**Hand-over after the visit to the offshore survey contractor**

They run their own vessels and build their own field equipment. They want an unmanned helicopter that flies from a small deck to inspect and search, and that their technicians can repair on board. They will take 12 a year.

**Flight**
- 205 kg at take-off, with 35 kg of payload slung close under the belly.
- At most 128 kg dry, including the camera turret.
- Four hours in the hover with full payload, on days up to 35 °C.
- The ships carry no petrol, only kerosene. Their nozzle is 28 mm across.
- No single electrical fault may cost them control. If the engine stops, they still want a controlled landing.

**Ship**
- With rotors turning it must stay inside 5.2 m by 4.5 m.
- With the main blades off, it goes through a door 1.25 m wide and 1.5 m high, and stands in 4.2 m of length. The blades must come off with hand tools.
- It touches down at up to 1.8 m/s on a moving deck.
- Four lashings hold it, each pulling 0.8 kN at up to 45°.
- Salt spray is constant.

**What they supply or already own**
- A camera turret: 205 mm across, 7 kg, four M6 on a 140 mm circle. It needs a free view ahead and down.
- A blade-load logger: 0.7 kg, on an M12 stem. It rides on the rotor head.
- Everything on board runs on 28 V. The payload draws 50 W and sends video over Ethernet.

**Money**
Build cost should stay near 240,000 euros each without the turret. Tooling has to pay for itself within the first 24 aircraft.

**Us**
We have our own machine, sheet-metal, welding and assembly shops. Outside suppliers do castings, forgings, composite lay-up, plastics moulding and forming, printing, extrusion, gears, springs, coatings, circuit boards and wiring.

---

## Design decisions

**1. One 4 m rotor and a tail rotor.** Lift is 205 × 9.81 = 2010 N. A 4 m disc needs 2010^1.5 / √(2 × 1.13 × 12.6) = 16.9 kW ideal, and I estimate 29 kW at the engine. A 3 m rotor would need a third more, 39 kW, which leaves a 40 kW engine nothing for climbing. Two coaxial 4 m rotors would save the tail rotor but need a second head and second set of pitch controls. Both layouts fit the deck spot, so the price aim picks the single rotor.

The tail rotor sits 2305 mm aft. A main blade resting on its 6.5° droop stop then passes about 60 mm from the tail disc.

**2. From 6400 to 800 rpm in two steps.** The engine is a bought liquid-cooled kerosene rotary of 40 kW and 60 N m. A ribbed belt gives 2:1 and a bevel pair 4:1. A single 8:1 bevel with the same 15-tooth, module 3 pinion needs a 360 mm wheel, too wide for the 224 mm between the keel beams' flanges. The 60-tooth wheel is 180 mm.

The belt also serves as the clutch. A self-locking actuator of 30 N m swings an idler against the slack side, which takes about 22 N m. Two sprag bearings, 170 N m together against 120 N m, let the rotors run on if the engine stops.

The rotor is rated at 400 N m; the drive gives at most 0.94 × 60 × 2 × 4 = 451 N m, of which the tail takes an eighth. At the hub, the key sees 400 / 0.016 = 25 kN over 38 × 3 mm, or 220 MPa, so the hub is 7075 aluminium.

**3. A head for 23 kN per blade.** A 3.2 kg blade with its centre at 1.0 m pulls 3.2 × 1.0 × 83.8² = 22 kN; its fork and grip bring that to about 23 kN.
- Flap pins are 16 mm: 11 500 N × 14.3 mm / 402 mm³ = 410 MPa in bending, against 17-4 PH's yield of 1000.
- The spindle's 13.8 mm thread relief is its weakest section in tension, at 23 000 / 150 = 154 MPa. It is 42CrMo4.
- Each blade hangs on a 16 mm lag bolt, and an 8 mm bolt runs through its rubber damper. Undoing both removes it.

**4. Straight blades from an extrusion.** A twisted carbon blade hovers better but needs moulds and long lay-up. One die gives a 6061 spar for every blade, with foam and 0.5 mm skins behind it. An extrusion leaves its die without twist or taper, so the chord is 125 mm throughout. The milled root's tongue is bonded and pinned into the spar: 23 000 / (24 × 11) = 87 MPa at a pin hole. Flapping adds bending; its fatigue has to be tested.

**5. Pitch control.** Three actuators at 120° move the swashplate. I allow 9 mm for collective and 11 mm for cyclic at a rod; a 40 mm arm turning 32° gives 21 mm. I estimate 30 N m of twist per blade, which is 400 N on its 75 mm horn and 16 N m at an actuator, against 25 N m continuous and 40 peak. The tail actuator holds about 3 N m of its 6, because counterweights balance most of the tail blades' twist.

**6. A light tail.** Thrust is 400 / 2.305 = 174 N, so an 80 × 2 mm tube serves as boom. The 20 mm tail shaft turns at 3200 rpm. Its longest span between hangers, 659 mm, whirls at about 7000 rpm; without the hangers it would whirl far below running speed. Its couplings carry 30 N m against up to 18.

**7. Keel beams that link everything.** Four 2.5 mm bulkheads and six 3 mm keel beams form the frame. The gearbox lid stands on the beams with four M8, about 500 N each, so lift bypasses the skin. The engine sits ahead of a stainless firewall and balances the tail, as do the nose batteries.

Landing energy is ½ × 205 × 1.8² = 332 J. The middle of each cross beam is thinned to 20 mm as a leaf spring. I estimate 420 J for the gear before it yields. This needs no dampers to maintain, but ground resonance then rests on the blades' rubber dampers and has to be worked out.

**8. Fuel for four hours.** 29 kW × 0.35 kg/kWh is 10 kg/h, so about 41 kg, or 51 litres. Two 30-litre tanks stand beside the gearbox, near the mast, so that balance hardly shifts as they empty. Each drains to a sump, and a hose joins the sumps, so either pump empties both.

**9. Cooling without forward speed.** Hover puts up to about 33 kW into coolant and oils. Two fans blow through three cores, rated 35 kW with 39 °C air. A sealed baffle keeps spent air from the inlets.

**10. Skin and cases to the price.** Carbon panels would be lighter, but fourteen moulds and their lay-up hours weigh heavily on 24 aircraft. I use 2 mm formed polycarbonate on simple tools, over sheet-metal frames. Gear cases are milled, because casting patterns wouldn't pay at 12 a year.

**11. Two 28 V lanes.** Each has its own generator output, battery and power board, and one motor in every flight actuator. Three flight computers take both lanes. An 8 Ah battery carries its lane's 16 A for 30 minutes.

## Making 12 a year

- **Laser and brake:** bulkheads, keels, trays and firewall. Bend radii equal the thickness in the frames; tabs carry pressed-in nuts.
- **Turned:** shafts, quills, grips and forks. Bearing seats on the gearbox shafts are ground.
- **Milled from bar or block:** hub, gear case, horns and cross beams. Hub and horns are milled from two sides; their cross holes need further set-ups.
- **Vacuum-formed and routed:** the skin. The rear halves have 1.6° of draft at their seam.
- **Nylon powder printing:** fins, scoops, grilles, cuffs and tail blade shells. Metal spars carry the pull.
- **Rotational moulding:** one tank shape, turned round for the other side.
- **Bought:** engine, gears, bearings, belt, cooler, actuators, pumps, radio and batteries.
- **Against salt:** anodising, paint, zinc flake, hard chrome and stainless steel.

## Cables and hoses

Looms run along both keel beams, through firewall grommets and two tunnels between the cooler cores, in wire good for 150 °C. Tail leads run beside the boom, clear of the shaft. Payload and turret video goes to the radio.

## Assembly and service

1. Bolt bulkheads and keels round the tanks.
2. Add the landing gear, built in a jig, then the pumps.
3. Build the gearbox on the bench and bolt it in.
4. Fit pulleys, engine, belt, nose frame, exhaust, cooler and baffle.
5. Fit the boom. Slide in tail shaft, gearbox and rotor as one; they come out the same way. Add the fins.
6. Add avionics, actuators, swashplate and head.
7. Close the panels and fit the blades last. The mast cowl slides off aft with the head in place.

## Check against the brief

The lighter parts, second radio, second satellite receiver, second oil pump, thicker lugs, lashing eyes, stronger leaf springs, coated steel parts and rotor brake asked for below aren't in the model that follows yet; all hold up its release.

- **Deck spot:** met, 4.65 × 4.0 m of 5.2 × 4.5.
- **Door and stowage:** met, 1.09 of 1.25 m wide, 1.33 of 1.5 m high with the logger, 3.77 of 4.2 m long.
- **Blades off with hand tools:** met, two bolts each, and the logger's lead.
- **205 kg in the hover at 35 °C:** to be tested, for power and cooling.
- **128 kg dry:** missed. I estimate 146 kg, to be weighed. Metal frames and blades are the price of cheap tooling. At least 18 kg must come off, plus what the other changes add. The panels weigh about 10 kg and the blades 3 × 3.2 = 9.6 kg, so carbon there can't save enough; a weight list must show what frames, landing gear and gearbox can lose too, and what any moulds cost.
- **Four hours with 35 kg:** missed. 205 − 146 − 35 leaves 24 kg for fuel, oils and coolant, at most 2.4 hours. At 128 kg dry it would be 42 kg, against 41 of fuel alone, so more than 18 kg may have to come off; the burn in the hover must be measured.
- **1.8 m/s touchdown:** to be drop-tested, with stronger leaf springs. Without rotor lift, the 332 J grows by 2010 N × 55 mm = 111 J to 443, over the gear's 420. One skid touching first has to be worked out too.
- **Lashings:** to be pull-tested. At 45°, 570 N × 55 mm on the 21 × 6 mm left beside a lug's pin hole gives 250 MPa, over stainless steel's yield of about 205, unless the clamped bolt takes part of it. The lugs must be 8 mm thick, which gives 570 × 55 / (21 × 8² / 6) = 140 MPa. A payload takes up the same four eyes, so lashings need their own.
- **Single electrical fault:** missed. Either lane alone moves every flight actuator, but there is one radio, and a fault inside it cuts the pilot's link. One inside the only satellite receiver costs position and heading. Losing the port lane or its own motor stops the gearbox oil pump; running on without it is to be tested. A second radio with its own antenna, a second receiver, and a second oil pump on the starboard lane must be added; they shorten the batteries' 30 minutes.
- **Landing without engine:** to be tested.
- **Kerosene and nozzle:** met, 30 mm filler bore for the 28 mm nozzle.
- **Turret and logger:** met. The turret has 5.5 mm all round, and sees ahead and down: its windows end at 423 mm, under the skin's 444 ahead. The logger screws into the mast.
- **Payload:** met. It hangs from the eyes of four lugs under the belly, 86 N each, and its socket gives 28 V × 2.1 A = 59 W for its 50, with Ethernet.
- **Salt spray:** to be tested. Washers, spring pins and shaft nuts are bare steel, and must be coated or stainless.
- **Repair on board:** to be tried. Panels, blades and tail drive unscrew, but a new belt needs the engine lifted, and a new tank the frame opened.
- **Cost and tooling:** not costed, which must be done before release. Single rotor, extruded spars, formed skin, sheet frames and milled cases serve them.

Other weak spots: untwisted blades cost hover power. One fan can't carry a long hover, and both stop with the generator, so the aircraft must then land directly. How long the engine lasts without them has to be worked out, as the ship may be far off. Full engine power is for short spells on hot days. There is no rotor brake, and coasting blade tips droop to about 0.9 m above the deck, where they can strike someone. The gearbox needs a remotely worked brake that no single fault can apply in flight; its torque has to be worked out. It only shortens the run-down, so everyone must stay outside the blades' reach until they stand still.

design.py (build123d, millimetres) builds the pieces and their assembly, and ends with product, the parts list, where each made piece names the folder of its shop programs. Part 1 of 6:

FILE: design.py
"""Unmanned shipborne helicopter of the 205 kg class. Origin on the deck under the mast; +x to port, +y aft."""
import contextlib
import functools
import math
import re
from bisect import bisect

from build123d import *


X, Y, Z = Vector(1, 0, 0), Vector(0, 1, 0), Vector(0, 0, 1)

# ---------------------------------------------------------------- fits
SEAT = 0.01                   # interference of a bearing's ring: k5 on the shaft, K7 in the housing
PRESS = 0.04                  # interference of a press fit
RUN = 0.05                    # play of a pilot or running fit, off the shaft
BOND = 0.15                   # bond line on printed and formed faces
PIVOT_PLAY = 0.1              # a shoulder screw's shoulder, over what it joins
END_PLAY = 0.3                # of a hinge's eye along its pin
HEX_PLAY = 0.05               # a broached hexagon, over its nominal size; the end screw clamps the arm on its shaft
PAINT = 0.04                  # paint on the skin, under screw heads
SHALLOW_DRAW = 0.2            # what the mast cowl keeps of its sheet's thickness, over the other panels
SEAL_GROOVE = (3, 1.5)        # width and depth for a 2 mm O-ring
EASE = 0.5                    # lead-in chamfer
SHIM_T = 0.5                  # as drawn; each shim is picked from 0.2 to 0.8 when the gears are set
CLEAR = {3: 3.4, 4: 4.5, 5: 5.5, 6: 6.6, 8: 9, 10: 11, 12: 13}
TAPPING_CLEAR, TAPPING_PILOT = 3.9, 2.8

# ---------------------------------------------------------------- skin
# y, half width, keel, widest line, crown, fullness above and below
SKIN_ROWS = [
    (-1122, 28, 558, 586, 614, 2, 2),
    (-1105, 64, 528, 586, 650, 2, 2),
    (-1060, 112, 496, 590, 700, 2.1, 2.1),
    (-980, 168, 466, 598, 758, 2.4, 2.3),
    (-850, 232, 434, 612, 830, 3, 2.5),
    (-640, 296, 402, 632, 938, 3.4, 2.7),
    (-420, 322, 404, 650, 1018, 3.3, 3),
    (-210, 334, 416, 662, 1050, 2.9, 3.2),
    (50, 336, 424, 668, 1060, 2.7, 3.2),
    (330, 326, 426, 672, 1050, 2.6, 3.1),
    (620, 294, 432, 674, 998, 2.4, 2.8),
    (900, 230, 458, 674, 906, 2.2, 2.4),
    (1200, 136, 540, 672, 806, 2, 2.1),
    (1500, 72, 602, 670, 750, 2, 2),
    (1880, 58, 606, 666, 728, 2, 2),
    (2120, 60, 602, 665, 730, 2, 2),
    (2200, 57, 606, 665, 726, 2, 2),
    (2250, 46, 619, 665, 711, 2, 2)]
TUMBLEHOME = 0.26             # how far the upper flanks lean in
WALL, SEAM, SEAM_DRAFT = 2, 0.5, 1.6      # panel wall, half a panel gap, draft at the centre seam
NOSE_Y, CONE_Y, CONE_END = SKIN_ROWS[0][0], 1880, SKIN_ROWS[-1][0]
STATIONS = (-640, -210, 340, 900)
SPINE_X, WAIST_Z, COVER_Y = 160, 745, -880      # seams beside the top covers, above the gills, ahead of the top cover
RECESS_Y, RECESS_X, RECESS_DEPTH, RECESS_SIDE, RECESS_BLEND = (-800, -325), 136, 12, 20, 8      # ends of its floor; its rim; width of its sloping walls; radius of its rim
MAST_OPENING = (236, 125)                       # width, and its aft end; it is open to the front
LENS_Z, LENS_HOLE = 586, 40
GILLS = [((-462, 722), (-556, 580), 30), ((-380, 722), (-456, 598), 26), ((-296, 722), (-352, 612), 22)]  # top, foot, width
SCOOP = [(-606, 803), (-482, 798), (-400, 840), (-472, 880)]
SCOOP_END_X = 215              # inner end of its duct
UPPER_INLET = [(-600, 884), (-475, 899), (-300, 927), (-252, 962), (-262, 990), (-429, 965), (-600, 902)]
GRILLE_T, GRILLE_RIM, GRILLE_PITCH, GRILLE_SLOT = 3, 8, 12, 9
TOP_INLET = [(-62, 981), (92, 981), (118, 1014), (-36, 1014)]
REAR_VENT = [(515, 846), (578, 812), (650, 862), (585, 905)]
HAND_HOLD = [(-160, 868), (140, 870), (160, 890), (-150, 888)]
EXHAUST_NOTCH, STRUT_NOTCH = (255, -470), (232, 288)     # out to x, from y
FAIRING_AT, FAIRING_ROWS = (284, 484), [(-378, 0), (-350, 19), (-300, 35), (-245, 42), (-205, 36), (-182, 0)]
SEAM_SCREWS = [(y, 765) for y in (-485, -370, -258)]
HOLD_SCREWS = [(y, 908) for y in (-105, 25, 155)]
COVER_SCREW_X, CLEAT_SCREW, LINER = 100, (151, -786), 7.5
LAMP_Y, NAV_LIGHT, PAYLOAD_SOCKET, PANEL_HOLE = -276, (285, 548), (-70, 190), 22
SERVICE_Z, SERVICE_Y = 750, {"Master switch": 430, "Ground socket": 490, "Stop switch": 550}      # on the starboard flank
STALK_AT, STALK_END = (200, 467), (200, 625, 352)
WHIP_AT, WHIP_FOOT_Z, WHIP_LENGTH = (138, -425), 360, 300
# Tabs of each bulkhead, port half: (fore -1 or aft 1, on the flank at a height or on the top or belly at an x)
TABS = [
    [(-1, "belly", 60), (-1, "flank", 550), (-1, "flank", 688), (-1, "flank", 825), (1, "belly", 120), (1, "flank", 490),
     (1, "flank", 655), (1, "flank", 720), (1, "flank", 765), (1, "flank", 865), (1, "top", 151)],
    [(-1, "belly", 60), (-1, "flank", 571), (-1, "flank", 712), (-1, "flank", 826), (-1, "flank", 940), (-1, "top", 100),
     (1, "belly", 100), (1, "flank", 610), (1, "flank", 750), (1, "flank", 900), (1, "top", 138)],
    [(-1, "belly", 60), (-1, "flank", 600), (-1, "flank", 760), (-1, "flank", 920), (-1, "top", 100),
     (1, "belly", 100), (1, "flank", 560), (1, "flank", 720), (1, "flank", 880), (1, "top", 60)],
    [(-1, "belly", 95), (-1, "flank", 680), (-1, "top", 110), (1, "belly", 50), (1, "flank", 580), (1, "flank", 780), (1, "top", 72)]]
TAB_WIDTH, TAB_SCREW, TAB_END, CLINCH_HOLE = 18, 18, 9, 5.4

# ---------------------------------------------------------------- frame
BULKHEAD_T, BULKHEAD_INSET, FIREWALL_T, FIREWALL_GAP = 2.5, 11, 0.5, 0.8
SHEET_T, KEEL_T, FLANGE = 2, 3, 28
KEEL_X, KEEL_LOW, KEEL_TOP = 140, 530, 715
KEEL_BOLT_X, KEEL_BOLT_Z = 125, (555, 622.5, 690)
KEEL_MID_Z = (KEEL_LOW + KEEL_TOP) / 2
LOOM_HOLE, LOOM_AT, BATTERY_LANE, FUEL_HOLE_AT, OIL_HOLE_AT = 30, (80, 765), (122, 745), (85, 520), (38, 765)
LOOM_POST_Y, LOOM_POST_HIGH, LOOM_POST_RIVETS, RIVET_HOLE = 75, 105, (-7, 7), 4.1
BAYS = [(STATIONS[0] + BULKHEAD_T / 2, STATIONS[1] - BULKHEAD_T / 2 - FIREWALL_T),
        *((a + BULKHEAD_T / 2, b - BULKHEAD_T / 2) for a, b in zip(STATIONS[1:], STATIONS[2:]))]
BAY_MID = [(a + b) / 2 for a, b in BAYS]
FIREWALL_Y = BAYS[0][1]
FIREWALL_RIVETS = [(s * x, z) for s in (1, -1) for x, z in ((285, 570), (290, 720), (250, 880), (150, 1000))]

# ---------------------------------------------------------------- landing gear
SKID_D, SKID_WALL, SKID_LENGTH, SKID_X = 45, 2.5, 860, 522
STRUT_D, STRUT_WALL, SPLAY = 35, 4, 39
TUBE_PLAY = 0.4                                  # round and inside a drawn tube, for its tolerance; jointing compound fills it
SOCKET_D = STRUT_D + TUBE_PLAY
STRUT_FROM, STRUT_TO = 28, 612                   # along the strut, from the skid's axis; the spigot's weld lies below it
FOOT_BOLTS, SOCKET_PIN, SOCKET = (45, 65, 85), 596, (558, 620, 25)
# Each cross beam rocks on two bushes, and its middle is a leaf spring. With the struts it gives 55 mm and takes 420 J, a sink rate of 2 m/s, before it yields
BEAM_T, BEAM_LOW, BEAM_TOP, LEAF_T, LEAF_X = 46, 437, 465, 20, 96
BEAM_PIN_Z, BEAM_BUSH_D, BEAM_BUSH_LENGTH = 455, 20, 47
STRUT_Y = tuple(end - BEAM_BUSH_LENGTH / 2 for _, end in BAYS[:2])
GEAR_LUG_T, GEAR_LUG_WIDTH, GEAR_LUG_BEND, GEAR_LUG_BOLT, GEAR_EYE_Z, GEAR_EYE_D = 6, 32, 9, 21, 400, 13
SPIGOT_D = 25

# ---------------------------------------------------------------- engine and belt
SHAFT_Z, ENGINE_Z, ENGINE_Y = 665, 518, -311
ENGINE_MOUNT_Y, ENGINE_MOUNT_Z, ENGINE_PAD_X, MOUNT_HOLE = 85, 570, 108, 26
PULLEY_SMALL, PULLEY_LARGE, PULLEY_Y, PULLEY_WIDTH = 90, 180, -301, 75
GROOVES, GROOVE_PITCH, GROOVE_WIDTH, GROOVE_ANGLE, GROOVE_DEPTH = 20, 3.56, 3.1, 40, 3      # ISO 9982, section PK
FREEWHEEL_KEYWAY, FREEWHEEL_SEAT = (6, 28.2), 3.1                # CSK25-PP: a groove 6 x 2 outside, a flat key to DIN 6885-3 inside
BELT_BACK, BELT_RIB, PULLEY_HOLE, ENGINE_KEYWAY = 2.3, 2.2, 36, (8, 17.3)       # keyway: width, and its floor from the axis
# The idler runs inside the belt's slack side, to starboard, and pushes it out. Swung in it leaves 7 of slack; swung out it follows 13 of stretch.
IDLER_D, IDLER_AT, IDLER_ARM, IDLER_ARM_T, CLUTCH_HEX, CLUTCH_PLATE_T = 50, (-70, 560), 62, 10, 14, 6
IDLER_SPAN, IDLER_FLOAT = PULLEY_WIDTH - 9, 0.1          # over both bearings; end float
IDLER_SEAT = 0.03                                        # interference of its outer rings, which turn under their load and must stay tight when hot; the bearings have C4 clearance
CLUTCH_OUT, CLUTCH_WEAR = 11, 14                         # degrees to let go, and to follow a stretched belt
PULLEY_GAP = BAYS[1][0] + CLUTCH_PLATE_T - (PULLEY_Y + PULLEY_WIDTH + 2 + IDLER_ARM_T)       # from the clutch actuator's face to its arm
CLUTCH_AT, CLUTCH_SCREWS = (IDLER_AT[0], IDLER_AT[1] - IDLER_ARM), [(24, -22), (-22, -22), (27, 35)]
SILENCER_D, SILENCER_WALL, SILENCER_LENGTH, SILENCER_AT = 100, 1, 238.5, (210, 616)
SILENCER_END_T, SIDE_BOLT_Y, SIDE_BOLT_Z, MICA_T = 1.5, 120, (635, 660), 2
HEADER_D, HEADER_WALL, HEADER_Z, HEADER_BEND, PORT_X, PORT_BOLT = 35, 1.5, 468, 55, 100, 32
GASKET_T, PORT_FLANGE_T, HEADER_X, BELLOWS_END_X, BELLOWS_D, WRAP_T, WRAP_FROM_X = 1, 4, 134, 142, 44, 12, 114
HEAT_MAT, HEAT_MAT_T = (60, 158, -500, -300), 3
OUTLET_OFFSET, OUTLET_LENGTH, SILENCER_PORT = 85, 205, HEADER_D + 0.2
# The cooler: lengths from the middle of the engine bay, heights from the keel beams' top
RADIATOR_BOLT_Y, CORE_X, CORE_LOW, CORE_TOP, CORE_FRONT, CORE_END = 165, 112, -14, 42, -150, 116
SIDE_CORE_X, SIDE_CORE_LOW, SIDE_CORE_END, CORE_TANK, PLENUM_END, PLENUM_WALL = (146, 276), -22, 196, 12, 90, 1.5
FAN_X, FAN_Y, MOTOR_TOP, SHROUD_D, SHROUD_WALL, SHROUD_TOP = 106, (CORE_FRONT + CORE_TANK + PLENUM_END) / 2, 68, 210, 2, 94
FANS = {"fan": (FAN_X, FAN_Y), "fan 2": (-FAN_X, FAN_Y)}
# Each loom, in ETFE wire for 150 C, passes the cooler in a tunnel on its keel beam. The engine's leads lie in the lower row, and then cross ahead of the snorkel.
TUNNEL_Y, TUNNEL_LOW, BATTERY_TUNNEL_X, CROSSING_Y = (-310, -582), 733, 139, -630
ENGINE_LEADS = {"engine": (118, -279, -587, 74, 704), "generator": (128, -302, -593, 80, 714), "throttle": (138, -262, -601, 106, 723)}      # x in the tunnel, from y, to y; x and z at the crossing
COOLANT_AT, ENGINE_OIL_AT, FEED_OIL_AT = [(60, -25), (60, -207)], [(-70, -25), (-40, -25)], (84, -25)      # on the engine, from its drive face
ENGINE_PLUG_X, ENGINE_PLUG_Y, ENGINE_PLUG_Z = (-8, 8, 24, 40, 56, 72), -282, 88
FAN_SOCKETS = [(x, CORE_FRONT + 3, 55) for x in ENGINE_PLUG_X[4:]]
SNORKEL_D, SNORKEL_AT = 44, (-48, -600)
BAFFLE_Z, BAFFLE_T, BAFFLE_GAP, BAFFLE_POST, BAFFLE_HOLE, BAFFLE_SEAL = 786, 1.5, 6, (205, 90), 14, (20, 2)      # post: x, and y from the fans; seal: width, thickness
CAN_D, CAN_WALL, CAN_LENGTH, CAN_AT, CAN_EAR, CAN_NECK, NIPPLE_LENGTH = 120, 2, 140, (110, 890), 75, 45, 16
CAN_NIPPLE = CAN_LENGTH - 30
CAN_HOSE_Y, BEACON_HOLE_AT = FIREWALL_Y - SHEET_T - CAN_NIPPLE, (20, LAMP_Y)

# ---------------------------------------------------------------- main gearbox
MAIN_MODULE, PINION_TEETH, CROWN_TEETH, MAIN_FACE = 3, 15, 60, 22
CROWN_BACK, CROWN_PCD, PINION_BACK, PINION_KEY = 34, 62, 108, (-103, -81)
RELIEF_R, RELIEF_DEPTH, RELIEF_WIDTH, RELIEF_RAMP = 1.2, 0.2, 2.5, 15      # DIN 509 E, at the shoulder behind the pinion
CASE_TOP, CASE_LOW, CASE_END, CASE_BORE, CASE_D, CASE_FLANGE, CASE_PCD = KEEL_TOP - SHAFT_Z, -38, 116, 190, 200, 222, 209
SUMP_Z, QUILL_BORE, QUILL_DEPTH, QUILL_FLANGE, QUILL_PCD = -30, 56, 38, 92, 76
LID_T, LID_SPIGOT, LID_PLAY, LID_GROOVE, LID_FOOT_Y, LID_FITTING_R = 10, 3, 0.15, 1.5, 80, 84
TOWER_D, TOWER_PILOT, TOWER_FLANGE, TOWER_PCD, TOWER_TOP, TOWER_TOP_PCD = 88, 80, 122, 106, 860, 78
LID_TOP = KEEL_TOP + LID_T
MAST_BEARINGS_Z = (722, 826)
INPUT_BEARINGS_Y, FREEWHEEL_Y, INPUT_ENDS, PRELOAD_SHIM = (-203, -128), -274, (-284, 165), 1
OIL_SENSOR_AT, SUMP_UNION_AT, JET_AZIMUTH, JET_Z = (40, -12), (60, -21), 335, 765

# ---------------------------------------------------------------- main rotor
ROTOR_RADIUS, HUB_Z, BLADE_AZIMUTHS = 2000, 1140, (-27, 93, 213)
DROOP, CONING, LAG, COLLECTIVE = 6.5, 15, 6, 7
MAST_D, HUB_BORE, MAST_KEYWAY, MAST_SHOULDER_Z, MAST_TOP = 36, 32, (10, 19.3), 1092, 1212
HUB_T, HUB_LOW, HUB_HIGH, HUB_BOSS = 32, -32, 22, 46
FLAP_R, HEEL, FORK_OUT, EYE_D, EYE_WIDTH, EYE_END, CHEEK_END = 48, 18, 55, 44, 32, 15, 16
HINGE_PIN, BUSH_FLANGE = 16, 1
FORK_GAP = EYE_WIDTH + 2 * BUSH_FLANGE + END_PLAY
HORN_ARM, HORN_FROM, HORN_PCD = 75, 22, 45.5
GRIP_D, GRIP_FROM, GRIP_TO, SPINDLE_SHOULDER, SPINDLE_NUT, SPINDLE_END = 54, 32, 88, 76, 79, 100       # along the spindle, from the flap pin
GRIP_FLANGE, GRIP_PCD, GRIP_PILOT, FORK_FLANGE_T, FORK_D, FORK_CUP = 74, 62, 43, 7, 50, 34
LAG_AT, DAMPER_AT, FORK_END, FORK_T = 138, 40, 192, 40
ROOT_HEEL, ROOT_WIDTH, ROOT_T, DAMPER_D, DAMPER_PIN = 26, 52, 24, 30, 8
FORK_SLOT = ROOT_T + 2 * (BUSH_FLANGE + RUN)
FORK_FLOOR = LAG_AT - ROOT_HEEL * math.cos(math.radians(LAG)) - ROOT_WIDTH / 2 * math.sin(math.radians(LAG))
MAIN_BLADE = dict(heel=-ROOT_HEEL, neck=80, full=240, tip=ROTOR_RADIUS - FLAP_R - LAG_AT, root=(ROOT_WIDTH, ROOT_T), flat=ROOT_T, chord=125, thick=0.14, curved_to=0.3)
SPAR_BACK, CORE_BACK, BLADE_SKIN_T, TIP_CAP = 0.39, 0.92, 0.5, 8       # the backs of spar and core, in chords
TONGUE, TONGUE_ROOT_T, TONGUE_END, TONGUE_PINS = (30, 11), 17, 390, (275, 315, 355)
NOSE_WEIGHT_D, NOSE_WEIGHT_Y = 8, 21.5                         # it brings the balance to a quarter of the chord
SPIDER_R, SPIDER_T = 150, 4

# ---------------------------------------------------------------- swashplate
SWASH_Z, SWASH_BALL, GUIDE_D, GUIDE_TOP, SWASH_TILT = 1010, 62, 45, 1054, 10
ACETAL_PLAY = 0.3             # the ball still moves at -20 and at 60 C
TURNING_BALL_Z, FIXED_BALL_Z, FIXED_BALL_R = -10, -32, 96
LINK_R, LINK_LEAD = math.hypot(FLAP_R, HORN_ARM), math.degrees(math.atan2(HORN_ARM, FLAP_R))
LINK_LENGTH = HUB_Z - SWASH_Z - TURNING_BALL_Z
ROD_END, BALL_WIDTH = 30, 16
RETAINER_PCD, RING_PCD = 71, 108
SERVO_AZIMUTHS, SERVO_ARM, SERVO_U, SERVO_HEX = (90, 210, 330), 40, 44, 10
SERVO_Z = SWASH_Z + FIXED_BALL_Z - LINK_LENGTH
SERVO_SCREWS = [(u, v) for u in (8, 24) for v in (8, -42)]      # from the output axis on the case's back
DECK_T, DECK_BORE, DECK_SPIGOT, GUIDE_BORE = 10, 50, 3, 39
SCISSOR_ARM, SCISSOR_LINK, SCISSOR_BALL_R, SCISSOR_WIDTH, LUG = 62, 76, 74, 25, 12
DRIVER_PIN, STAY_PIN, STAY_LEAD = (36, 1100), (58, 892), 45

# ---------------------------------------------------------------- tail
BOOM_D, BOOM_WALL, BOOM_END, BOOM_RING, BOOM_PCD, BOOM_PLATE_T = 80, 2, 2268, 150, 126, 6
BOOM_PLUG = BOOM_D - 2 * BOOM_WALL - 0.3                      # what slides in the drawn tube
BOOM_FROM = STATIONS[3] + BULKHEAD_T / 2 + BOOM_PLATE_T
TAIL_SHAFT_D, TAIL_SHAFT_WALL, TAIL_SHAFT_Y, HANGER_Y, HANGER_PCD = 20, 2, (171, 2190), (BAYS[2][0], 1000, 1540), 60
HANGER_D, HANGER_GROOVE, COUPLING_SCREWS = 75, 71, (9, 47)
SLEEVE_SQUEEZE, SLEEVE_LIP = 0.6, 1.5                     # of the rubber between tail shaft and hanger bearing: on each diameter, and the width of its lips
TAIL_Y, TAIL_HUB_X, TAIL_RADIUS, TAIL_PITCH = 2305, 185, 340, 5
TAIL_MODULE, TAIL_WHEEL_TEETH, TAIL_PINION_TEETH, TAIL_FACE = 2, 24, 16, 9
TAIL_CASE, TAIL_CASE_BACK, TAIL_IN_PCD, TAIL_OUT_PCD, TAIL_QUILL_END = 36, -47, 65, 54, 78
TAIL_IN_BORE, TAIL_OUT_BORE, TAIL_BACK_BORE, TAIL_CAP_BORE, TAIL_BOSS, BOOM_SCREW_Y = 54, 40, 28 - SEAT, 32, 15, 2259
TAIL_GLASS_AT, TAIL_DRAIN_Y = (-17, -5), -22
TAIL_HUB_D, TAIL_HUB_SLOT, TEETER, TEETER_PIN, TAIL_LINK_PIN = 32, 15.05, 5, 30, 5      # pins: the length of the shoulder
TAIL_HUB_FLATS, TAIL_LINK_T = TEETER_PIN + PIVOT_PLAY - END_PLAY - 2 * BUSH_FLANGE, TAIL_LINK_PIN + PIVOT_PLAY - END_PLAY
TAIL_GRIP_D, TAIL_GRIP_FLAT, TAIL_GRIP_FROM, TAIL_GRIP_TO, TAIL_NUT, TAIL_SPINDLE_END = 34, 16, 16, 56, 50, 63
TAIL_FLANGE, TAIL_PCD, TAIL_PILOT, TAIL_FLANGE_T = 49, 41, 27, 5
TAIL_WEIGHT = (22, 18)        # two on each grip; they bring the twisting moment that the actuator holds down to 3 N m
TAIL_HORN, TAIL_HORN_AT, TAIL_BOLTS, TAIL_LINK = 30, 27, (84, 104), 63
TAIL_FLATS_TO = TAIL_HORN_AT + TAIL_WEIGHT[0] / 2 + 1
PITCH_RING_X, PITCH_RING_BORE, TAIL_SERVO_Z, TAIL_SERVO_ARM, TAIL_SERVO_HEX, TAIL_LINK_Y = 100, 32.03, -56, 30, 8, 46
SLIDER_TRAVEL, SLIDER_PIN_Z, TAIL_FORK_T = 8, 10, 17
TAIL_SERVO_EARS, SMALL_SOCKETS, SWASH_SOCKETS = [(-37, 20), (27, 20)], (-4, 14), (-68, -46)
TAIL_BLADE = dict(heel=-10, neck=38, full=70, tip=TAIL_RADIUS - TAIL_BOLTS[0], root=(30, 13), flat=10, chord=62, thick=0.11, curved_to=1)
TAIL_SPAR, TAIL_SPAR_ROOT_T = (16, 3), 6
TAIL_FORK = (TAIL_BOLTS[0] + TAIL_BLADE["heel"] - 1, TAIL_BOLTS[1] + 8)       # floor and end of its slot
# The fin stands outside the arc that a blade's tip sweeps however far it sags: 70 clear on the droop stop, 30 at the fin's root
FIN = ((734, 1990, 2240, 38), (1190, 2205, 2408, 26))
LOWER_FIN = ((598, 1935, 2150, 34), (225, 2245, 2350, 20))
FIN_JOINT_Z, SPAR_AT, PRINT_WALL, ASKEW = 960, 0.33, 1.6, 45
FIN_SPAR_D, FIN_SPAR_LENGTH, SHORT_SPAR_D, SHORT_SPAR_LENGTH, SPAR_WALL = 16, 470, 12, 330, 1.5
TAILPLANE_Z, TAILPLANE_Y, TAILPLANE_HALF, TAILPLANE_T, TAILPLANE_STUB = 1160, (2178, 2318), 257, 19, 22
BUMPER_D, BUMPER_WALL, BUMPER_START, BUMPER_SLOPE, BUMPER_LEGS, BUMPER_BEND, BUMPER_R = 14, 2, (1130, 607), 29, (700, 145), 39, 56
BOOM_WHIP_Y, BOOM_WHIP_LENGTH = 1590, 170

# ---------------------------------------------------------------- fuel, electrics and payload
TANK_SECTION = [(142, 530), (282, 530), (316, 720), (274, 860), (200, 968), (142, 968)]
TANK_CORNER, TANK_END, TANK_WALL, TANK_LENGTH, TANK_BEAD_Y, TANK_BEAD_R = 30, 24, 3, 534, 105, 60
TANK_SUMP_X, TANK_SUMP_LENGTH, TANK_SUMP_Z, TANK_SUMP_R = (165, 235), 120, 480, 8
TANK_FILLER, FILLER_D, FILLER_NECK, TANK_OUTLET, UNION_D, TANK_PARTING = (189, 0, 940), 34, 30, (TANK_SUMP_X[0], 35, TANK_SUMP_Z + 19), 12, 178
TANK_PAD_AT, TANK_PAD_T, BEARER, BUSH_WALL, BUSH_SQUEEZE = (215, 720), 10, (530, 34, 20), 2, 0.4
STRAP_Y, STRAP_WIDTH, STRAP_T, STRAP_BITE = 175, 25, 0.8, 0.2
PUMP_TRAY_BOLT, AVIONICS_BOLT = 60, 200
# The batteries stand in the nose, where they balance the tail. Places on the shelf's stays are (aft, up) from the turret's mounting face.
BATTERY, BATTERY_AT, SHELF_WIDTH, STAY_BOLTS = (76, 180, 100), (27, 83), 210, [(-70, 19), (115, 19)]
ISOLATOR_H, STANDOFF = 15, 8
POWER_BOARD, POWER_BOARD_AT = (100, 160), {side: (side * 52, -106) for side in (1, -1)}
FLIGHT_BOARD, FLIGHT_BOARD_AT = (56, 76), [(x, 20) for x in (-70, 0, 70)]
BOARD_HOLE_INSET, BOARD_T, PLUG_TOP = 5, 2, 11
# Keyed plugs of a power board, from port to starboard: the row's y, its pitch, how far its leads rise, and each lead's diameter. The last row's leads run aft.
PLUG_ROWS = [(-66, 17, 15, {"light": 3, "pump": 4, "throttle": 4, "service 1": 4, "stop switch": 4}),
             (-42, 17, 25, {"actuator 1": 6, "actuator 3": 6, "engine": 6, "actuator 2": 6, "service 2": 5}),
             (-14, 23, 36, {"service 3": 7, "generator": 8, "battery": 7, "ground power": 7}),
             (66, 14, 15, {"receiver": 4, "flight board 3": 4, "tail actuator": 4, "flight board 2": 4, "flight board 1": 4, "radio": 4})]
POWER_PLUGS = {name: (((len(row) - 1) / 2 - k) * pitch, y, rise, d) for y, pitch, rise, row in PLUG_ROWS for k, (name, d) in enumerate(row.items())}
FLIGHT_PLUGS, PICKUP_PLUG = {1: (11, -30), -1: (-4, -30)}, (-12, 30)
RADIO, RADIO_AT, RECEIVER, RECEIVER_AT = (90, 100, 46), (-55, 160), (60, 80, 46), (60, 160)
SOCKET_PITCH, SOCKET_Z, TAIL_LEAD_X = 14, 34, 10
RADIO_SOCKETS = {name: (k - 2.5) * SOCKET_PITCH for k, name in enumerate(("turret", "nose camera", "payload", "landing camera", "long whip", "short whip"))}
HOOD, HOOD_Y, HOOD_SCREWS = (216, 280, 72), -60, [(s * 116, y) for s in (1, -1) for y in (-150, 30)]
HOOD_GASKET_T, CABLE_SEAL, SEAL_SQUEEZE, LEAD_RISE = 1, (190, 64, 10), 0.5, [row[2] for row in PLUG_ROWS]
TURRET_Y, TURRET_TOP, TURRET_TILT_Z, TURRET_D, TURRET_OPENING, TURRET_PCD = -790, 560, 392, 205, 216, 140
BATTERY_SOCKET = (SHELF_WIDTH / 2 + SHEET_T + BATTERY[2] - 25, TURRET_TOP + BATTERY_AT[1])      # (x, z) of the port one
NOSE_HOLE, NOSE_LEADS_AT = 22, (-88, 737)      # for the nose bulkhead's grommets; where the leads of turret and camera pass


# ================================================================ sketches and features that many pieces share
def rad(degrees):
    return math.radians(degrees)


def polar(radius, angle, z=0):
    return Vector(radius * math.cos(rad(angle)), radius * math.sin(rad(angle)), z)


def circle(pcd, count, z=0, start=0):
    return [polar(pcd / 2, start + 360 * k / count, z) for k in range(count)]


def at(origin, z=Z, x=None):
    return Location(Plane(Vector(origin), x_dir=x, z_dir=z))


def outline(points, radius=0, plane=Plane.XY):
    """A polygon of (u, v) or (u, v, corner radius)."""
    corners, ends, edges = [Vector(p[0], p[1]) for p in points], [], []
    for k, p in enumerate(corners):
        r = points[k][2] if len(points[k]) > 2 else radius
        a, b = (corners[k - 1] - p).normalized(), (corners[(k + 1) % len(corners)] - p).normalized()
        half = rad(a.get_angle(b) / 2)
        ends.append((p + a * r / math.tan(half), p + (a + b).normalized() * (r / math.sin(half) - r), p + b * r / math.tan(half)) if r else (p, None, p))
    for (start, middle, end), following in zip(ends, ends[1:] + ends[:1]):
        if middle is not None:
            edges.append(Edge.make_three_point_arc(start, middle, end))
        if (following[0] - end).length > 1e-5:
            edges.append(Edge.make_line(end, following[0]))
    face = Face(Wire(edges))
    return plane * (face if face.normal_at().Z > 0 else -face)


def rectangle(u0, u1, v0, v1, radius=0, plane=Plane.XY):
    return outline([(u0, v0), (u1, v0), (u1, v1), (u0, v1)], radius, plane)


def grown(points, by):
    """The corners of an anticlockwise polygon whose sides have moved outward."""
    corners = [Vector(p) for p in points]
    sides = [(b - a).normalized() for a, b in zip(corners, corners[1:] + corners[:1])]
    return [tuple(p + (u + v).cross(Z) * (by / (1 + u.dot(v))))[:2] for p, u, v in zip(corners, sides[-1:] + sides, sides)]


def hexagon(across_flats, plane=Plane.XY):
    return outline([tuple(p)[:2] for p in circle(across_flats / math.cos(rad(30)), 6)], plane=plane)


def slot(a, b, width, plane=Plane.XY):
    a, b = Vector(a), Vector(b)
    u = (b - a).normalized() * width / 2
    v = Z.cross(u)
    return outline([tuple(p)[:2] for p in (a - u - v, b + u - v, b + u + v, a - u + v)], width / 2, plane)


def half_section(start, outside, inside=(), ease=EASE, origin=0):
    """Half of a turned section from z = start. outside and inside are steps (diameter, up to z) or cones (from diameter, to diameter, up to z). Outer corners get a lead-in."""
    def side(steps):
        z, points = start, []
        for step in steps:
            points += [Vector(step[0] / 2, z - origin), Vector(step[-2] / 2, step[-1] - origin)]
            z = step[-1]
        return points
    loop = side(outside) + side(inside or [(0, outside[-1][-1])])[::-1]
    loop, eased = [p for k, p in enumerate(loop) if (p - loop[k - 1]).length > 1e-6], []
    for k, p in enumerate(loop):
        a, b = loop[k - 1] - p, loop[(k + 1) % len(loop)] - p
        size = min(ease, 0.4 * a.length, 0.4 * b.length)
        square = p.X > 0 and size >= 0.19 and b.normalized().cross(a.normalized()).Z > 0.99
        eased += [p + a.normalized() * size, p + b.normalized() * size] if square else [p]
    return outline([(p.X, p.Y) for p in eased], plane=Plane.XZ)


def rod(d, start, along, length):
    return Solid.make_cylinder(d / 2, length, Plane(Vector(start), z_dir=along))


def block(x0, x1, y0, y1, z0, z1):
    return Solid.make_box(x1 - x0, y1 - y0, z1 - z0, Plane((x0, y0, z0)))


def drill(d, mouths, along, depth, lead=0):
    """Holes in the piece that is being built; lead is a chamfer at each mouth."""
    add([rod(d, p, along, depth) for p in mouths], mode=Mode.SUBTRACT)
    if lead:
        add([Solid.make_cone(d / 2 + lead, d / 2, lead, Plane(Vector(p), z_dir=along)) for p in mouths], mode=Mode.SUBTRACT)


def keyseat(width, depth, shaft_d, z0, z1):
    """DIN 6885 A seat, P9 wide, on the +x side of a shaft along z."""
    plane = Plane((shaft_d / 2 - depth, 0, 0), x_dir=Z, z_dir=X)
    extrude(slot((z0 + width / 2, 0), (z1 - width / 2, 0), width - 2 * SEAT, plane), depth + 1, dir=X, mode=Mode.SUBTRACT)


def keyway(width, to, z0, z1):
    """DIN 6885 way on the +x side of a bore along z."""
    add(block(0, to, -width / 2, width / 2, z0, z1), mode=Mode.SUBTRACT)


def sharp_corners(sketch):
    """The vertices of a sketch's outline at which its edges aren't tangent."""
    def kinked(vertex):
        ways = [e.tangent_at(Vector(vertex)) for e in sketch.edges() if any((Vector(v) - Vector(vertex)).length < 1e-6 for v in e.vertices())]
        return len(ways) == 2 and abs(ways[0].dot(ways[1])) < 0.999
    return [v for v in sketch.vertices() if kinked(v)]


def flange(start, outward, width, thickness, angle, length, radius=None):
    """A bend (inside radius one thickness, if none is given) and its straight leg, from an edge of a sheet on z = 0 whose middle is start. A positive angle folds up."""
    up, a, radius = math.copysign(1, angle), rad(abs(angle)), radius or thickness
    centre = Vector(0, thickness / 2 + up * (radius + thickness / 2))
    spoke = lambda r, t: centre + Vector(math.sin(t), -up * math.cos(t)) * r
    leg = Vector(math.cos(a), up * math.sin(a)) * length
    inner, outer = ([spoke(r, t) for t in (0, a / 2, a)] for r in (radius, radius + thickness))
    rim = [inner[2], inner[2] + leg, outer[2] + leg, outer[2]]
    section = Face(Wire([Edge.make_three_point_arc(*inner), *(Edge.make_line(p, q) for p, q in zip(rim, rim[1:])), Edge.make_three_point_arc(*outer[::-1]), Edge.make_line(outer[0], inner[0])]))
    across = outward.cross(Z)
    return Solid.extrude(Plane(Vector(start) - across * width / 2, x_dir=outward, z_dir=across) * section, across * width)


def tube(d, wall, length):
    with BuildPart() as part:
        revolve(half_section(0, [(d, length)], [(d - 2 * wall, length)], 0), Axis.Z)
    return part.part


def bent_path(start, heading, toward, legs):
    """A flat path of straights (length,) and bends (angle, radius); a positive angle turns to the side of toward."""
    p, t, n, edges = Vector(start), Vector(heading), Vector(toward), []
    for leg in legs:
        if len(leg) == 1:
            edges.append(Edge.make_line(p, p + t * leg[0]))
        else:
            a, r = rad(leg[0]), math.copysign(leg[1], leg[0])
            edges.append(Edge.make_three_point_arc(*(p + t * r * math.sin(u) + n * r * (1 - math.cos(u)) for u in (0, a / 2, a))))
            t, n = t * math.cos(a) + n * math.sin(a), n * math.cos(a) - t * math.sin(a)
        p = edges[-1] @ 1
    return Wire(edges)


def legs_through(points):
    """The legs of a bent_path along the corners (u, v, radius), turning left for positive angles."""
    corners, legs, used = [Vector(p[0], p[1]) for p in points], [], 0
    for a, b, c, (_, _, radius) in zip(corners, corners[1:], corners[2:], points[1:-1]):
        angle = math.degrees(math.atan2((b - a).cross(c - b).Z, (b - a).dot(c - b)))
        tangent = radius * math.tan(rad(abs(angle) / 2))
        legs += [((b - a).length - used - tangent,), (angle, radius)]
        used = tangent
    return legs + [((corners[-1] - corners[-2]).length - used,)]


def blend(t):
    t = min(max(t, 0), 1)
    return t * t * (3 - 2 * t)


# ================================================================ standard and bought parts
CAP_HEADS = {3: (5.5, 2.5), 4: (7, 3), 5: (8.5, 4), 6: (10, 5), 8: (13, 6), 10: (16, 8)}      # head, key
BUTTON_HEADS = {4: (7.6, 2.2, 2.5), 5: (9.5, 2.75, 3), 6: (10.5, 3.3, 4)}                      # head, height, key
NUTS = {4: (7, 3.2, 5), 5: (8, 4.7, 6.2), 6: (10, 5.2, 7), 8: (13, 6.8, 9.2), 10: (16, 8.4, 11.4), 12: (18, 10.8, 14.4)}   # flats, hexagon, height
THIN_NUTS = {6: (10, 3)}
CASTLE_NUTS = {10: (16, 8, 12, 2.8, 1, 2.5), 16: (24, 13, 19, 4.5, 1.5, 4), 30: (46, 15, 24, 7, 1.5, 6)}      # flats, hexagon, height, slot, pitch, pin
SCREW_LENGTHS = (12, 16, 20, 25, 30, 35, 40, 45, 50, 55, 60, 65, 70, 75)
SHOULDER_SCREWS = {6: (10, 4.5, 5, 9), 8: (13, 5.5, 6, 11), 16: (24, 11, 12, 18)}                # head, height, thread, its length
LOCKNUTS = {25: (38, 7, 1.5), 40: (58, 9, 1.5)}                                                # DIN 981: outside, width, pitch
WIDE_WASHERS = {4: (4.3, 12, 1), 5: (5.3, 15, 1.2), 6: (6.4, 18, 1.6), 8: (8.4, 24, 2), 10: (10.5, 40, 3)}   # bore, outside, thickness
PITCHES = {3: 0.5, 4: 0.7, 5: 0.8, 6: 1, 8: 1.25, 10: 1.5, 12: 1.75}
# bore, outside, width, inner ring's shoulder, outer ring's shoulder
BEARINGS = {"6000": (10, 26, 8, 15.1, 21), "6001": (12, 28, 8, 17.1, 23), "6002": (15, 32, 9, 20.4, 26.6), "6004": (20, 42, 12, 27, 35),
            "6804": (20, 32, 7, 23.8, 28.2), "6900": (10, 22, 6, 13.8, 18.2), "61904": (20, 37, 9, 25.4, 31.6), "61905": (25, 42, 9, 30.4, 36.6),
            "61816": (80, 100, 10, 86.4, 93.6), "32005": (25, 47, 15, 33, 40), "32008": (40, 68, 19, 51, 59)}
THRUST_BEARINGS = {"AXK1024": (10, 24, 7.5), "81204": (20, 40, 14)}


def make_cap_screw(d, length):
    head, key = CAP_HEADS[d]
    with BuildPart() as part:
        revolve(half_section(-length, [(d - 1, d, 0.5 - length), (d, 0), (head, 0.9 * d), (head, head - 0.2 * d, d)], ease=0), Axis.Z)
        extrude(hexagon(key, Plane.XY.offset(d)), -0.55 * d, mode=Mode.SUBTRACT)
    return part.part


def make_button_screw(d, length):
    head, height, key = BUTTON_HEADS[d]
    with BuildPart() as part:
        revolve(half_section(-length, [(d - 1, d, 0.5 - length), (d, 0), (head, 0.15 * height), (head, 0.85 * head, 0.5 * height), (0.85 * head, 0.48 * head, height)], ease=0), Axis.Z)
        extrude(hexagon(key, Plane.XY.offset(height)), -0.6 * height, mode=Mode.SUBTRACT)
    return part.part


def make_tapping_screw():
    with BuildPart() as part:
        revolve(half_section(-9.5, [(0.7, 3.5, -6.7), (3.5, 0), (6.6, 1.7), (6.6, 4.5, 2.9)], ease=0), Axis.Z)
        add([block(-1.8, 1.8, -0.4, 0.4, 1.5, 3), block(-0.4, 0.4, -1.8, 1.8, 1.5, 3)], mode=Mode.SUBTRACT)
    return part.part


def make_shoulder_screw(d, length):
    head, height, thread, tail = SHOULDER_SCREWS[d]
    with BuildPart() as part:
        revolve(half_section(-length - tail, [(thread, -length), (d - 0.03, 0), (head, height)], ease=0), Axis.Z)
        extrude(hexagon(d / 2, Plane.XY.offset(height)), -0.6 * height, mode=Mode.SUBTRACT)
    return part.part


def make_nut(d):
    flats, height, top = NUTS[d]
    with BuildPart() as part:
        extrude(hexagon(flats), height)
        add(Solid.make_cone(0.47 * flats, 0.4 * flats, top - height, Plane.XY.offset(height)))
        drill(d, [(0, 0, 0)], Z, top)
    return part.part


def make_thin_nut(d):
    flats, height = THIN_NUTS[d]
    with BuildPart() as part:
        extrude(hexagon(flats), height)
        revolve(half_section(0, [(flats, 1.2 * flats, 0.2 * height), (1.2 * flats, 0.8 * height), (1.2 * flats, flats, height)], [(d, height)], 0), Axis.Z, mode=Mode.INTERSECT)
    return part.part


def make_castle_nut(d):
    flats, height, top, width, _, _ = CASTLE_NUTS[d]
    with BuildPart() as part:
        extrude(hexagon(flats), height)
        add(rod(flats - 1, (0, 0, 0), Z, top))
        drill(d, [(0, 0, 0)], Z, top)
        add([block(-width / 2, width / 2, -flats, flats, height, top).rotate(Axis.Z, 60 * k) for k in range(3)], mode=Mode.SUBTRACT)
    return part.part


def castle_pin(d, seat):
    """The height of the pin through a castle nut that seats at a height."""
    _, height, _, width, _, _ = CASTLE_NUTS[d]
    return seat + height + width / 2


def castle_hole(d, seat, way=1):
    drill(CASTLE_NUTS[d][5], [(0, -d / 2, way * castle_pin(d, seat))], Y, d)


def make_clinch_nut():
    with BuildPart() as part:
        revolve(half_section(-0.9, [(CLINCH_HOLE, 0), (7.9, 2)], [(4, 2)], 0), Axis.Z)
    return part.part


def make_locknut(d):
    outside, width, _ = LOCKNUTS[d]
    with BuildPart() as part:
        revolve(half_section(0, [(outside - 6, outside, 1.5), (outside, width)], [(d, width)], 0), Axis.Z)
        with PolarLocations(outside / 2, 4):
            Box(4, 5, 2 * width, mode=Mode.SUBTRACT)
    return part.part


def make_ring(bore, outside, width, ease=0):
    """Washers, shims, spacers and lip seals."""
    with BuildPart() as part:
        revolve(half_section(0, [(outside, width)], [(bore, width)], ease), Axis.Z)
    return part.part


def make_pin(d, length):
    with BuildPart() as part:
        revolve(half_section(0, [(d, length)], ease=0.4), Axis.Z)
    return part.part


def make_spring_pin(d, length):
    with BuildPart() as part:
        revolve(half_section(0, [(d + PRESS, length)], [(0.6 * d, length)], 0), Axis.Z)
    return part.part


def make_lined_bush(d, length):
    """Wrapped steel with a PTFE lining, at its size when pressed in; its flange stands on z = 0."""
    with BuildPart() as part:
        revolve(half_section(BUSH_FLANGE - length + RUN, [(d + 2 + PRESS, 0), (1.25 * d + 4, BUSH_FLANGE)], [(d + 0.03, BUSH_FLANGE)], 0.2), Axis.Z)
    return part.part


def make_stud(d, length):
    with BuildPart() as part:
        revolve(half_section(-length, [(d, 0)], ease=0.6), Axis.Z)
    return part.part


def make_rivet(d, grip):
    with BuildPart() as part:
        revolve(half_section(-grip - 0.5 * d, [(1.5 * d, -grip), (d, 0), (1.75 * d, d, 0.5 * d)], ease=0), Axis.Z)
    return part.part


def make_key(width, height, length):
    """DIN 6885 A, along z from 0, with its back on x = 0."""
    with BuildPart() as part:
        extrude(slot((width / 2, 0), (length - width / 2, 0), width, Plane((0, 0, 0), x_dir=Z, z_dir=X)), height, dir=X)
    return part.part


def make_o_ring(bore, cord):
    with BuildPart() as part:
        Torus((bore + cord) / 2, cord / 2)
    return part.part


def make_inner_ring(code):
    bore, _, width, shoulder, _ = BEARINGS[code]
    with BuildPart() as part:
        revolve(half_section(0, [(shoulder, width)], [(bore, width)], 0.3), Axis.Z)
    return part.part


def make_outer_ring(code):
    """With the rolling elements and their shields."""
    _, outside, width, inner, shoulder = BEARINGS[code]
    with BuildPart() as part:
        revolve(half_section(0, [(outside, width)], [(shoulder, 0.3), (inner + 0.06, width - 0.3), (shoulder, width)], 0.3), Axis.Z)
    return part.part


def make_housing_washer(code):
    """The seated half of a thrust bearing, with its rollers."""
    bore, outside, width = THRUST_BEARINGS[code]
    with BuildPart() as part:
        revolve(half_section(0, [(outside, 0.3 * width), (outside - 2, 0.7 * width)], [(bore + 1, 0.7 * width)], 0.3), Axis.Z)
    return part.part


def make_shaft_washer(code):
    bore, outside, width = THRUST_BEARINGS[code]
    with BuildPart() as part:
        revolve(half_section(0.7 * width + 0.02, [(outside - 0.6, width)], [(bore, width)], 0.3), Axis.Z)
    return part.part


def make_freewheel():
    with BuildPart() as part:
        revolve(half_section(0, [(52, 15)], [(25, 15)]), Axis.Z)
        keyway(8, 14.5, 0, 15)
        add(block(24, 27, SEAT - 3, 3 - SEAT, 0, 15), mode=Mode.SUBTRACT)
    return part.part


def make_rod_end():
    """Female M6 eye about z, its shank along x."""
    with BuildPart() as part:
        Cylinder(10, 6.8)
        add([rod(6.8, (7, 0, 0), X, 8), Solid.make_cone(3.4, 5.5, 4, Plane((12, 0, 0), z_dir=X)), rod(11, (16, 0, 0), X, ROD_END - 16)])
        Sphere(6.54, mode=Mode.SUBTRACT)
        drill(6, [(ROD_END, 0, 0)], -X, 14)
    return part.part


def make_rod_end_ball():
    with BuildPart() as part:
        Sphere(6.5)
        Cylinder(4, BALL_WIDTH)
        Hole(3.05)
    return part.part


def bevel_blank(module, teeth, mate, face, hub, bore, lead=EASE):
    """Half section of a bevel gear with its apex at the origin and its back along +z; hub: points (r, z) from the heel to the back face; lead: the chamfer of its bore."""
    cone, reach = math.atan2(teeth, mate), module * math.hypot(teeth, mate) / 2
    spot = lambda height, k=1: (k * (reach * math.sin(cone) + height * math.cos(cone)), k * (reach * math.cos(cone) - height * math.sin(cone)))
    toe = 1 - face / reach
    root = spot(-1.5 * module, toe)
    return outline([root, spot(module, toe), spot(module), spot(-1.6 * module), *hub, (bore / 2 + lead, hub[-1][1]), (bore / 2, hub[-1][1] - lead), (bore / 2, root[1])], plane=Plane.XZ)

def bevel_gaps(module, teeth, mate, face, backlash=0.12):
    """The tooth gaps, the first on +x: involutes of the back cone's spur gear, shrinking to the apex."""
    cone, reach = math.atan2(teeth, mate), module * math.hypot(teeth, mate) / 2
    pitch = module * teeth / 2 / math.cos(cone)
    base, involute = pitch * math.cos(rad(20)), lambda a: math.tan(a) - a
    way, out = Vector(math.sin(cone), 0, math.cos(cone)), Vector(math.cos(cone), 0, -math.sin(cone))

    def point(r, side, k):
        half = (math.pi * module / 4 + backlash) / pitch - involute(rad(20)) + involute(math.acos(min(base / r, 1)))
        return (way * reach + out * (r * math.cos(half) - pitch) + Y * side * r * math.sin(half)) * k

    def section(k):
        radii = [max(base, pitch - 1.1 * module), pitch + 0.1 * module, pitch + 1.1 * module]
        left, right = ([point(r, side, k) for r in radii] for side in (1, -1))
        floor = [left[0], point(pitch - 1.25 * module, 1, k), point(pitch - 1.25 * module, -1, k), right[0]]
        lid = [right[2], right[2] + out * module, left[2] + out * module, left[2]]
        lines = lambda ps: [Edge.make_line(p, q) for p, q in zip(ps, ps[1:])]
        return Wire([*lines(floor), Edge.make_three_point_arc(*right), *lines(lid), Edge.make_three_point_arc(*left[::-1])])
    gap = Solid.make_loft([section(1 - (face + 1) / reach), section(1 + 1 / reach)], ruled=True)
    return [gap.rotate(Axis.Z, 360 * k / teeth) for k in range(teeth)]


def make_crown_wheel():
    with BuildPart() as part:
        revolve(bevel_blank(MAIN_MODULE, CROWN_TEETH, PINION_TEETH, MAIN_FACE, [(84, CROWN_BACK)], 40), Axis.Z)
        add(bevel_gaps(MAIN_MODULE, CROWN_TEETH, PINION_TEETH, MAIN_FACE), mode=Mode.SUBTRACT)
        drill(120, [(0, 0, CROWN_BACK - 10)], -Z, 10)
        drill(CLEAR[8], circle(CROWN_PCD, 6, CROWN_BACK), -Z, 10)
        drill(10, circle(2 * LID_FITTING_R, 6, CROWN_BACK, 30), -Z, 4)      # targets of the speed pickups
    return part.part


def make_main_pinion():
    with BuildPart() as part:
        revolve(bevel_blank(MAIN_MODULE, PINION_TEETH, CROWN_TEETH, MAIN_FACE, [(17.8, PINION_BACK)], 20, RELIEF_R), Axis.Z)
        add(bevel_gaps(MAIN_MODULE, PINION_TEETH, CROWN_TEETH, MAIN_FACE), mode=Mode.SUBTRACT)
        keyway(6, 12.6, -PINION_KEY[1] - 1, PINION_BACK)      # it ends before the thin rim under the toe
    return part.part


def make_tail_wheel():
    with BuildPart() as part:
        revolve(bevel_blank(TAIL_MODULE, TAIL_WHEEL_TEETH, TAIL_PINION_TEETH, TAIL_FACE, [(19, 21), (10, 21), (10, 32)], 12), Axis.Z)
        add(bevel_gaps(TAIL_MODULE, TAIL_WHEEL_TEETH, TAIL_PINION_TEETH, TAIL_FACE), mode=Mode.SUBTRACT)
        drill(4, [(0, -12, 26.5)], Y, 24)
    return part.part


def make_tail_pinion():
    with BuildPart() as part:
        revolve(bevel_blank(TAIL_MODULE, TAIL_PINION_TEETH, TAIL_WHEEL_TEETH, TAIL_FACE, [(12, 27), (10, 27), (10, 36), (8.5, 39)], 12), Axis.Z)
        add(bevel_gaps(TAIL_MODULE, TAIL_PINION_TEETH, TAIL_WHEEL_TEETH, TAIL_FACE), mode=Mode.SUBTRACT)
        drill(4, [(0, -12, 31)], Y, 24)
    return part.part


def make_fitting(thread, length, flats, height, body=0, body_length=0):
    """A screw-in fitting: sight glass, plug, breather, union, sensor or cap."""
    with BuildPart() as part:
        revolve(half_section(-length, [(thread, 0)]), Axis.Z)
        extrude(hexagon(flats), height)
        if body:
            revolve(half_section(height, [(body, height + body_length)]), Axis.Z)
    return part.part


def barb(d):
    """Steps for half_section of a stem that snaps into a tank bush, whose flange is z = 0."""
    behind = -TANK_WALL - 2 * BUSH_WALL
    return behind - 4, [(d - 1, d + 1, behind), (d, 0)]


def make_tank_union():
    with BuildPart() as part:
        revolve(half_section(*barb(UNION_D), ease=0), Axis.Z)
        extrude(hexagon(17), 6)
        revolve(half_section(6, [(8, 22)]), Axis.Z)
        drill(6, [(0, 0, 22)], -Z, 40)
    return part.part


def make_fuel_filler():
    """Neck and cap; the bore takes a 28 mm nozzle."""
    start, stem = barb(FILLER_D)
    with BuildPart() as part:
        revolve(half_section(start, [*stem, (FILLER_D + 8, 3), (FILLER_D, FILLER_NECK), (FILLER_D + 4, FILLER_NECK + 10)], [(FILLER_D - 4, FILLER_NECK), (0, FILLER_NECK + 10)], 0), Axis.Z)
        add(block(-2, 2, -15, 15, FILLER_NECK + 10, FILLER_NECK + 16))
    return part.part


def make_tank_bush(d):
    """Squeezed between a fitting and the tank's wall, whose outer face is z = 0."""
    seat = d + 2 * BUSH_WALL + BUSH_SQUEEZE
    with BuildPart() as part:
        revolve(half_section(-TANK_WALL - BUSH_WALL, [(seat - 1, seat + 1, -TANK_WALL), (seat, 0), (seat + 4, BUSH_WALL)], [(d - BUSH_SQUEEZE, BUSH_WALL)], 0), Axis.Z)
    return part.part


def make_tank_pad():
    with BuildPart() as part:
        extrude(rectangle(-40, 40, -20, 20, 3), TANK_PAD_T)
    return part.part


def make_tank_cushion():
    """Squeezed by a third between keel beam and tank, it keeps the tank tight in its straps whatever the moulding's size."""
    with BuildPart() as part:
        extrude(rectangle(-200, 200, -12.5, 12.5), 3)
    return part.part


def make_skid_plug():
    bore = SKID_D - 2 * SKID_WALL
    with BuildPart() as part:
        revolve(half_section(-14, [(bore + 0.08, 0), (SKID_D, 2)], [(bore - 5, 0), (0, 2)], 0.8), Axis.Z)
    return part.part


def make_coupling(far_bore):
    """Bellows coupling with two slit hubs, bore 20 at z = 0."""
    with BuildPart() as part:
        revolve(half_section(0, [(44, 18), (36, 21), (42, 25), (36, 31), (42, 35), (36, 38), (44, 56)], [(20, 25), (12, 31), (far_bore, 56)]), Axis.Z)
        add([block(0, 23, -0.75, 0.75, z - 9, z + 9) for z in COUPLING_SCREWS], mode=Mode.SUBTRACT)
        for d, y in ((9, 6), (CLEAR[5], 0), (5, -22)):
            drill(d, [(15, y, z) for z in COUPLING_SCREWS], Y, 44)
    return part.part


def make_swash_actuator():
    """Its back on z = 0, the output on the z axis, its foot on y = 22."""
    with BuildPart() as part:
        extrude(rectangle(-52, 18, -93, 22, 5), 32)
        add([rod(16, (-52, v, 16), -X, 12) for v in SWASH_SOCKETS])
        drill(16.06, [(0, 0, 32)], -Z, 22)
        drill(5, [(v, 22, u) for u, v in SERVO_SCREWS], -Y, 10)
    return part.part


def make_output(journal, start, face, flats, length, screw):
    """An actuator's output shaft: journal, hexagon and tapped end."""
    with BuildPart() as part:
        revolve(half_section(start, [(journal, face)], ease=0.2), Axis.Z)
        extrude(hexagon(flats - 0.03, Plane.XY.offset(face)), length - 0.3)
        drill(screw, [(0, 0, face + length)], -Z, 2.6 * screw)
    return part.part


def make_small_actuator():
    """Its face on z = 0, the output on the z axis, its foot on y = 20."""
    with BuildPart() as part:
        extrude(rectangle(-18, 28, -24, 20, 3), -46)
        add([block(-33, 43, 16, 20, -28, -4), *(rod(12, (u, -5, -46), -Z, 10) for u in SMALL_SOCKETS)])
        drill(12.06, [(0, 0, 0)], -Z, 16)
        drill(CLEAR[4], [(-x, 20, y - TAIL_CASE) for x, y in TAIL_SERVO_EARS], -Y, 4)
    return part.part


def make_clutch_actuator():
    """Worm box with its motor; its face on z = 0."""
    pilot = CLUTCH_PLATE_T + BULKHEAD_T + FIREWALL_T
    with BuildPart() as part:
        extrude(rectangle(-30, 32, -30, 45, 6), -48)
        add([rod(42, (32, -4, -26), X, 85), rod(28, (0, 0, 0), Z, pilot)])
        drill(20.06, [(0, 0, pilot)], -Z, pilot + 30)
        drill(5, [(u, v, 0) for u, v in CLUTCH_SCREWS], -Z, 12)
    return part.part


def make_engine():
    """Rotary engine, its drive face on y = 0: side plates, rotor housing, intake with filter and snorkel, plugs, pumps and starter-generator."""
    mid = BAY_MID[0] - ENGINE_Y
    with BuildPart() as part:
        for y, width, height, length in ((0, 96, 92, 50), (-50, 88, 84, 22), (-72, PORT_X, 97, 96), (-168, 88, 84, 17), (-185, 96, 92, 45)):
            extrude(rectangle(-width, width, -height, height, 0.5 * height if width != PORT_X else 22, Plane.XZ.offset(-y)), length)
        add([rod(150, (0, -230, 0), -Y, 62), rod(110, (0, -292, 0), -Y, 10), rod(64, (0, 0, 0), Y, 8)])
        add([rod(30, (-ENGINE_PAD_X, mid + s * ENGINE_MOUNT_Y, ENGINE_MOUNT_Z - ENGINE_Z), X, 2 * ENGINE_PAD_X) for s in (1, -1)])
        add([rod(46, (-45, mid, 90), Z, 30), block(-75, -15, mid - 30, mid + 30, 112, 165), rod(74, (-45, mid - 30, 140), -Y, 95), block(-18, 45, mid - 40, mid + 40, 90, 115)])
        elbow = Vector(SNORKEL_AT[0], SNORKEL_AT[1] - ENGINE_Y, 140)
        add([rod(SNORKEL_D - 4, elbow, Y, 60), rod(SNORKEL_D, elbow - Z * 22, Z, BAFFLE_Z + 10 - ENGINE_Z - elbow.Z + 22)])
        drill(SNORKEL_D - 4, [(elbow.X, elbow.Y, BAFFLE_Z + 10 - ENGINE_Z)], -Z, 100)
        add([rod(14, (-80, mid + s * 20, -40), -X, 28) for s in (1, -1)] + [rod(22, (x, y, 70), Z, 50) for x, y in COOLANT_AT])
        add([rod(13, (x, ENGINE_PLUG_Y, 0), Z, ENGINE_PLUG_Z) for x in ENGINE_PLUG_X] + [rod(12, (x, y, 50), Z, 60) for x, y in (*ENGINE_OIL_AT, FEED_OIL_AT)] + [rod(10, (75, 0, 0), Y, 10)])
        drill(40.06, [(0, 8, 0)], -Y, 70)
        for s in (1, -1):
            drill(8, [(s * ENGINE_PAD_X, mid + t * ENGINE_MOUNT_Y, ENGINE_MOUNT_Z - ENGINE_Z) for t in (1, -1)], X * -s, 24)
        drill(8, [(PORT_X, mid + s * PORT_BOLT, HEADER_Z - ENGINE_Z) for s in (1, -1)], -X, 18)
        drill(HEADER_D - 2 * HEADER_WALL, [(PORT_X, mid, HEADER_Z - ENGINE_Z)], -X, 35)
        drill(4, [(3, mid - 5 - x, 115) for x, _ in TAIL_SERVO_EARS], -Z, 12)
        drill(14, [(-15, mid - 5, 135)], -X, 14)
    return part.part


def make_engine_shaft():
    """The drive end of the eccentric shaft, along z from the drive face."""
    end = PULLEY_Y + PULLEY_WIDTH - ENGINE_Y - 13
    with BuildPart() as part:
        revolve(half_section(-61.9, [(40, PULLEY_Y - ENGINE_Y), (28, end)], ease=0.3), Axis.Z)
        keyseat(8, 4, 28, 20, 60)
        drill(10, [(0, 0, end)], -Z, 28)
    return part.part


def make_throttle_spindle():
    """It takes the actuator's hexagon."""
    with BuildPart() as part:
        revolve(half_section(2.1, [(14 - 0.06, 15.9)], ease=0), Axis.Z)
        extrude(hexagon(TAIL_SERVO_HEX, Plane.XY.offset(2)), 9, mode=Mode.SUBTRACT)
    return part.part


def make_engine_mount():
    """Rubber bush between a steel sleeve and a flanged steel case; the flange's underside on z = 0."""
    with BuildPart() as part:
        revolve(half_section(ENGINE_PAD_X - KEEL_X, [(MOUNT_HOLE + 0.1, 0), (40, 8)], [(8.4, 8)], 1), Axis.Z)
    return part.part


def make_beam_bush():
    """A thin rubber between two steel sleeves; the inner one is the longer."""
    with BuildPart() as part:
        revolve(half_section(-BEAM_BUSH_LENGTH / 2, [(15, -BEAM_T / 2), (BEAM_BUSH_D + PRESS, BEAM_T / 2), (15, BEAM_BUSH_LENGTH / 2)], [(10.1, BEAM_BUSH_LENGTH / 2)], 0.3), Axis.Z)
    return part.part


def make_grommet(hole, sheet):
    """Pushed in lip first. The sheet's near face is z = 0."""
    with BuildPart() as part:
        revolve(half_section(-sheet - 2.5, [(hole - 1, hole + 2, -sheet), (hole, 0), (hole + 6, 2.5)], [(hole - 5, 2.5)]), Axis.Z)
    return part.part


def make_isolator():
    with BuildPart() as part:
        revolve(half_section(-14, [(6, 0), (20, ISOLATOR_H)]), Axis.Z)
        drill(6, [(0, 0, ISOLATOR_H)], -Z, 10)
    return part.part
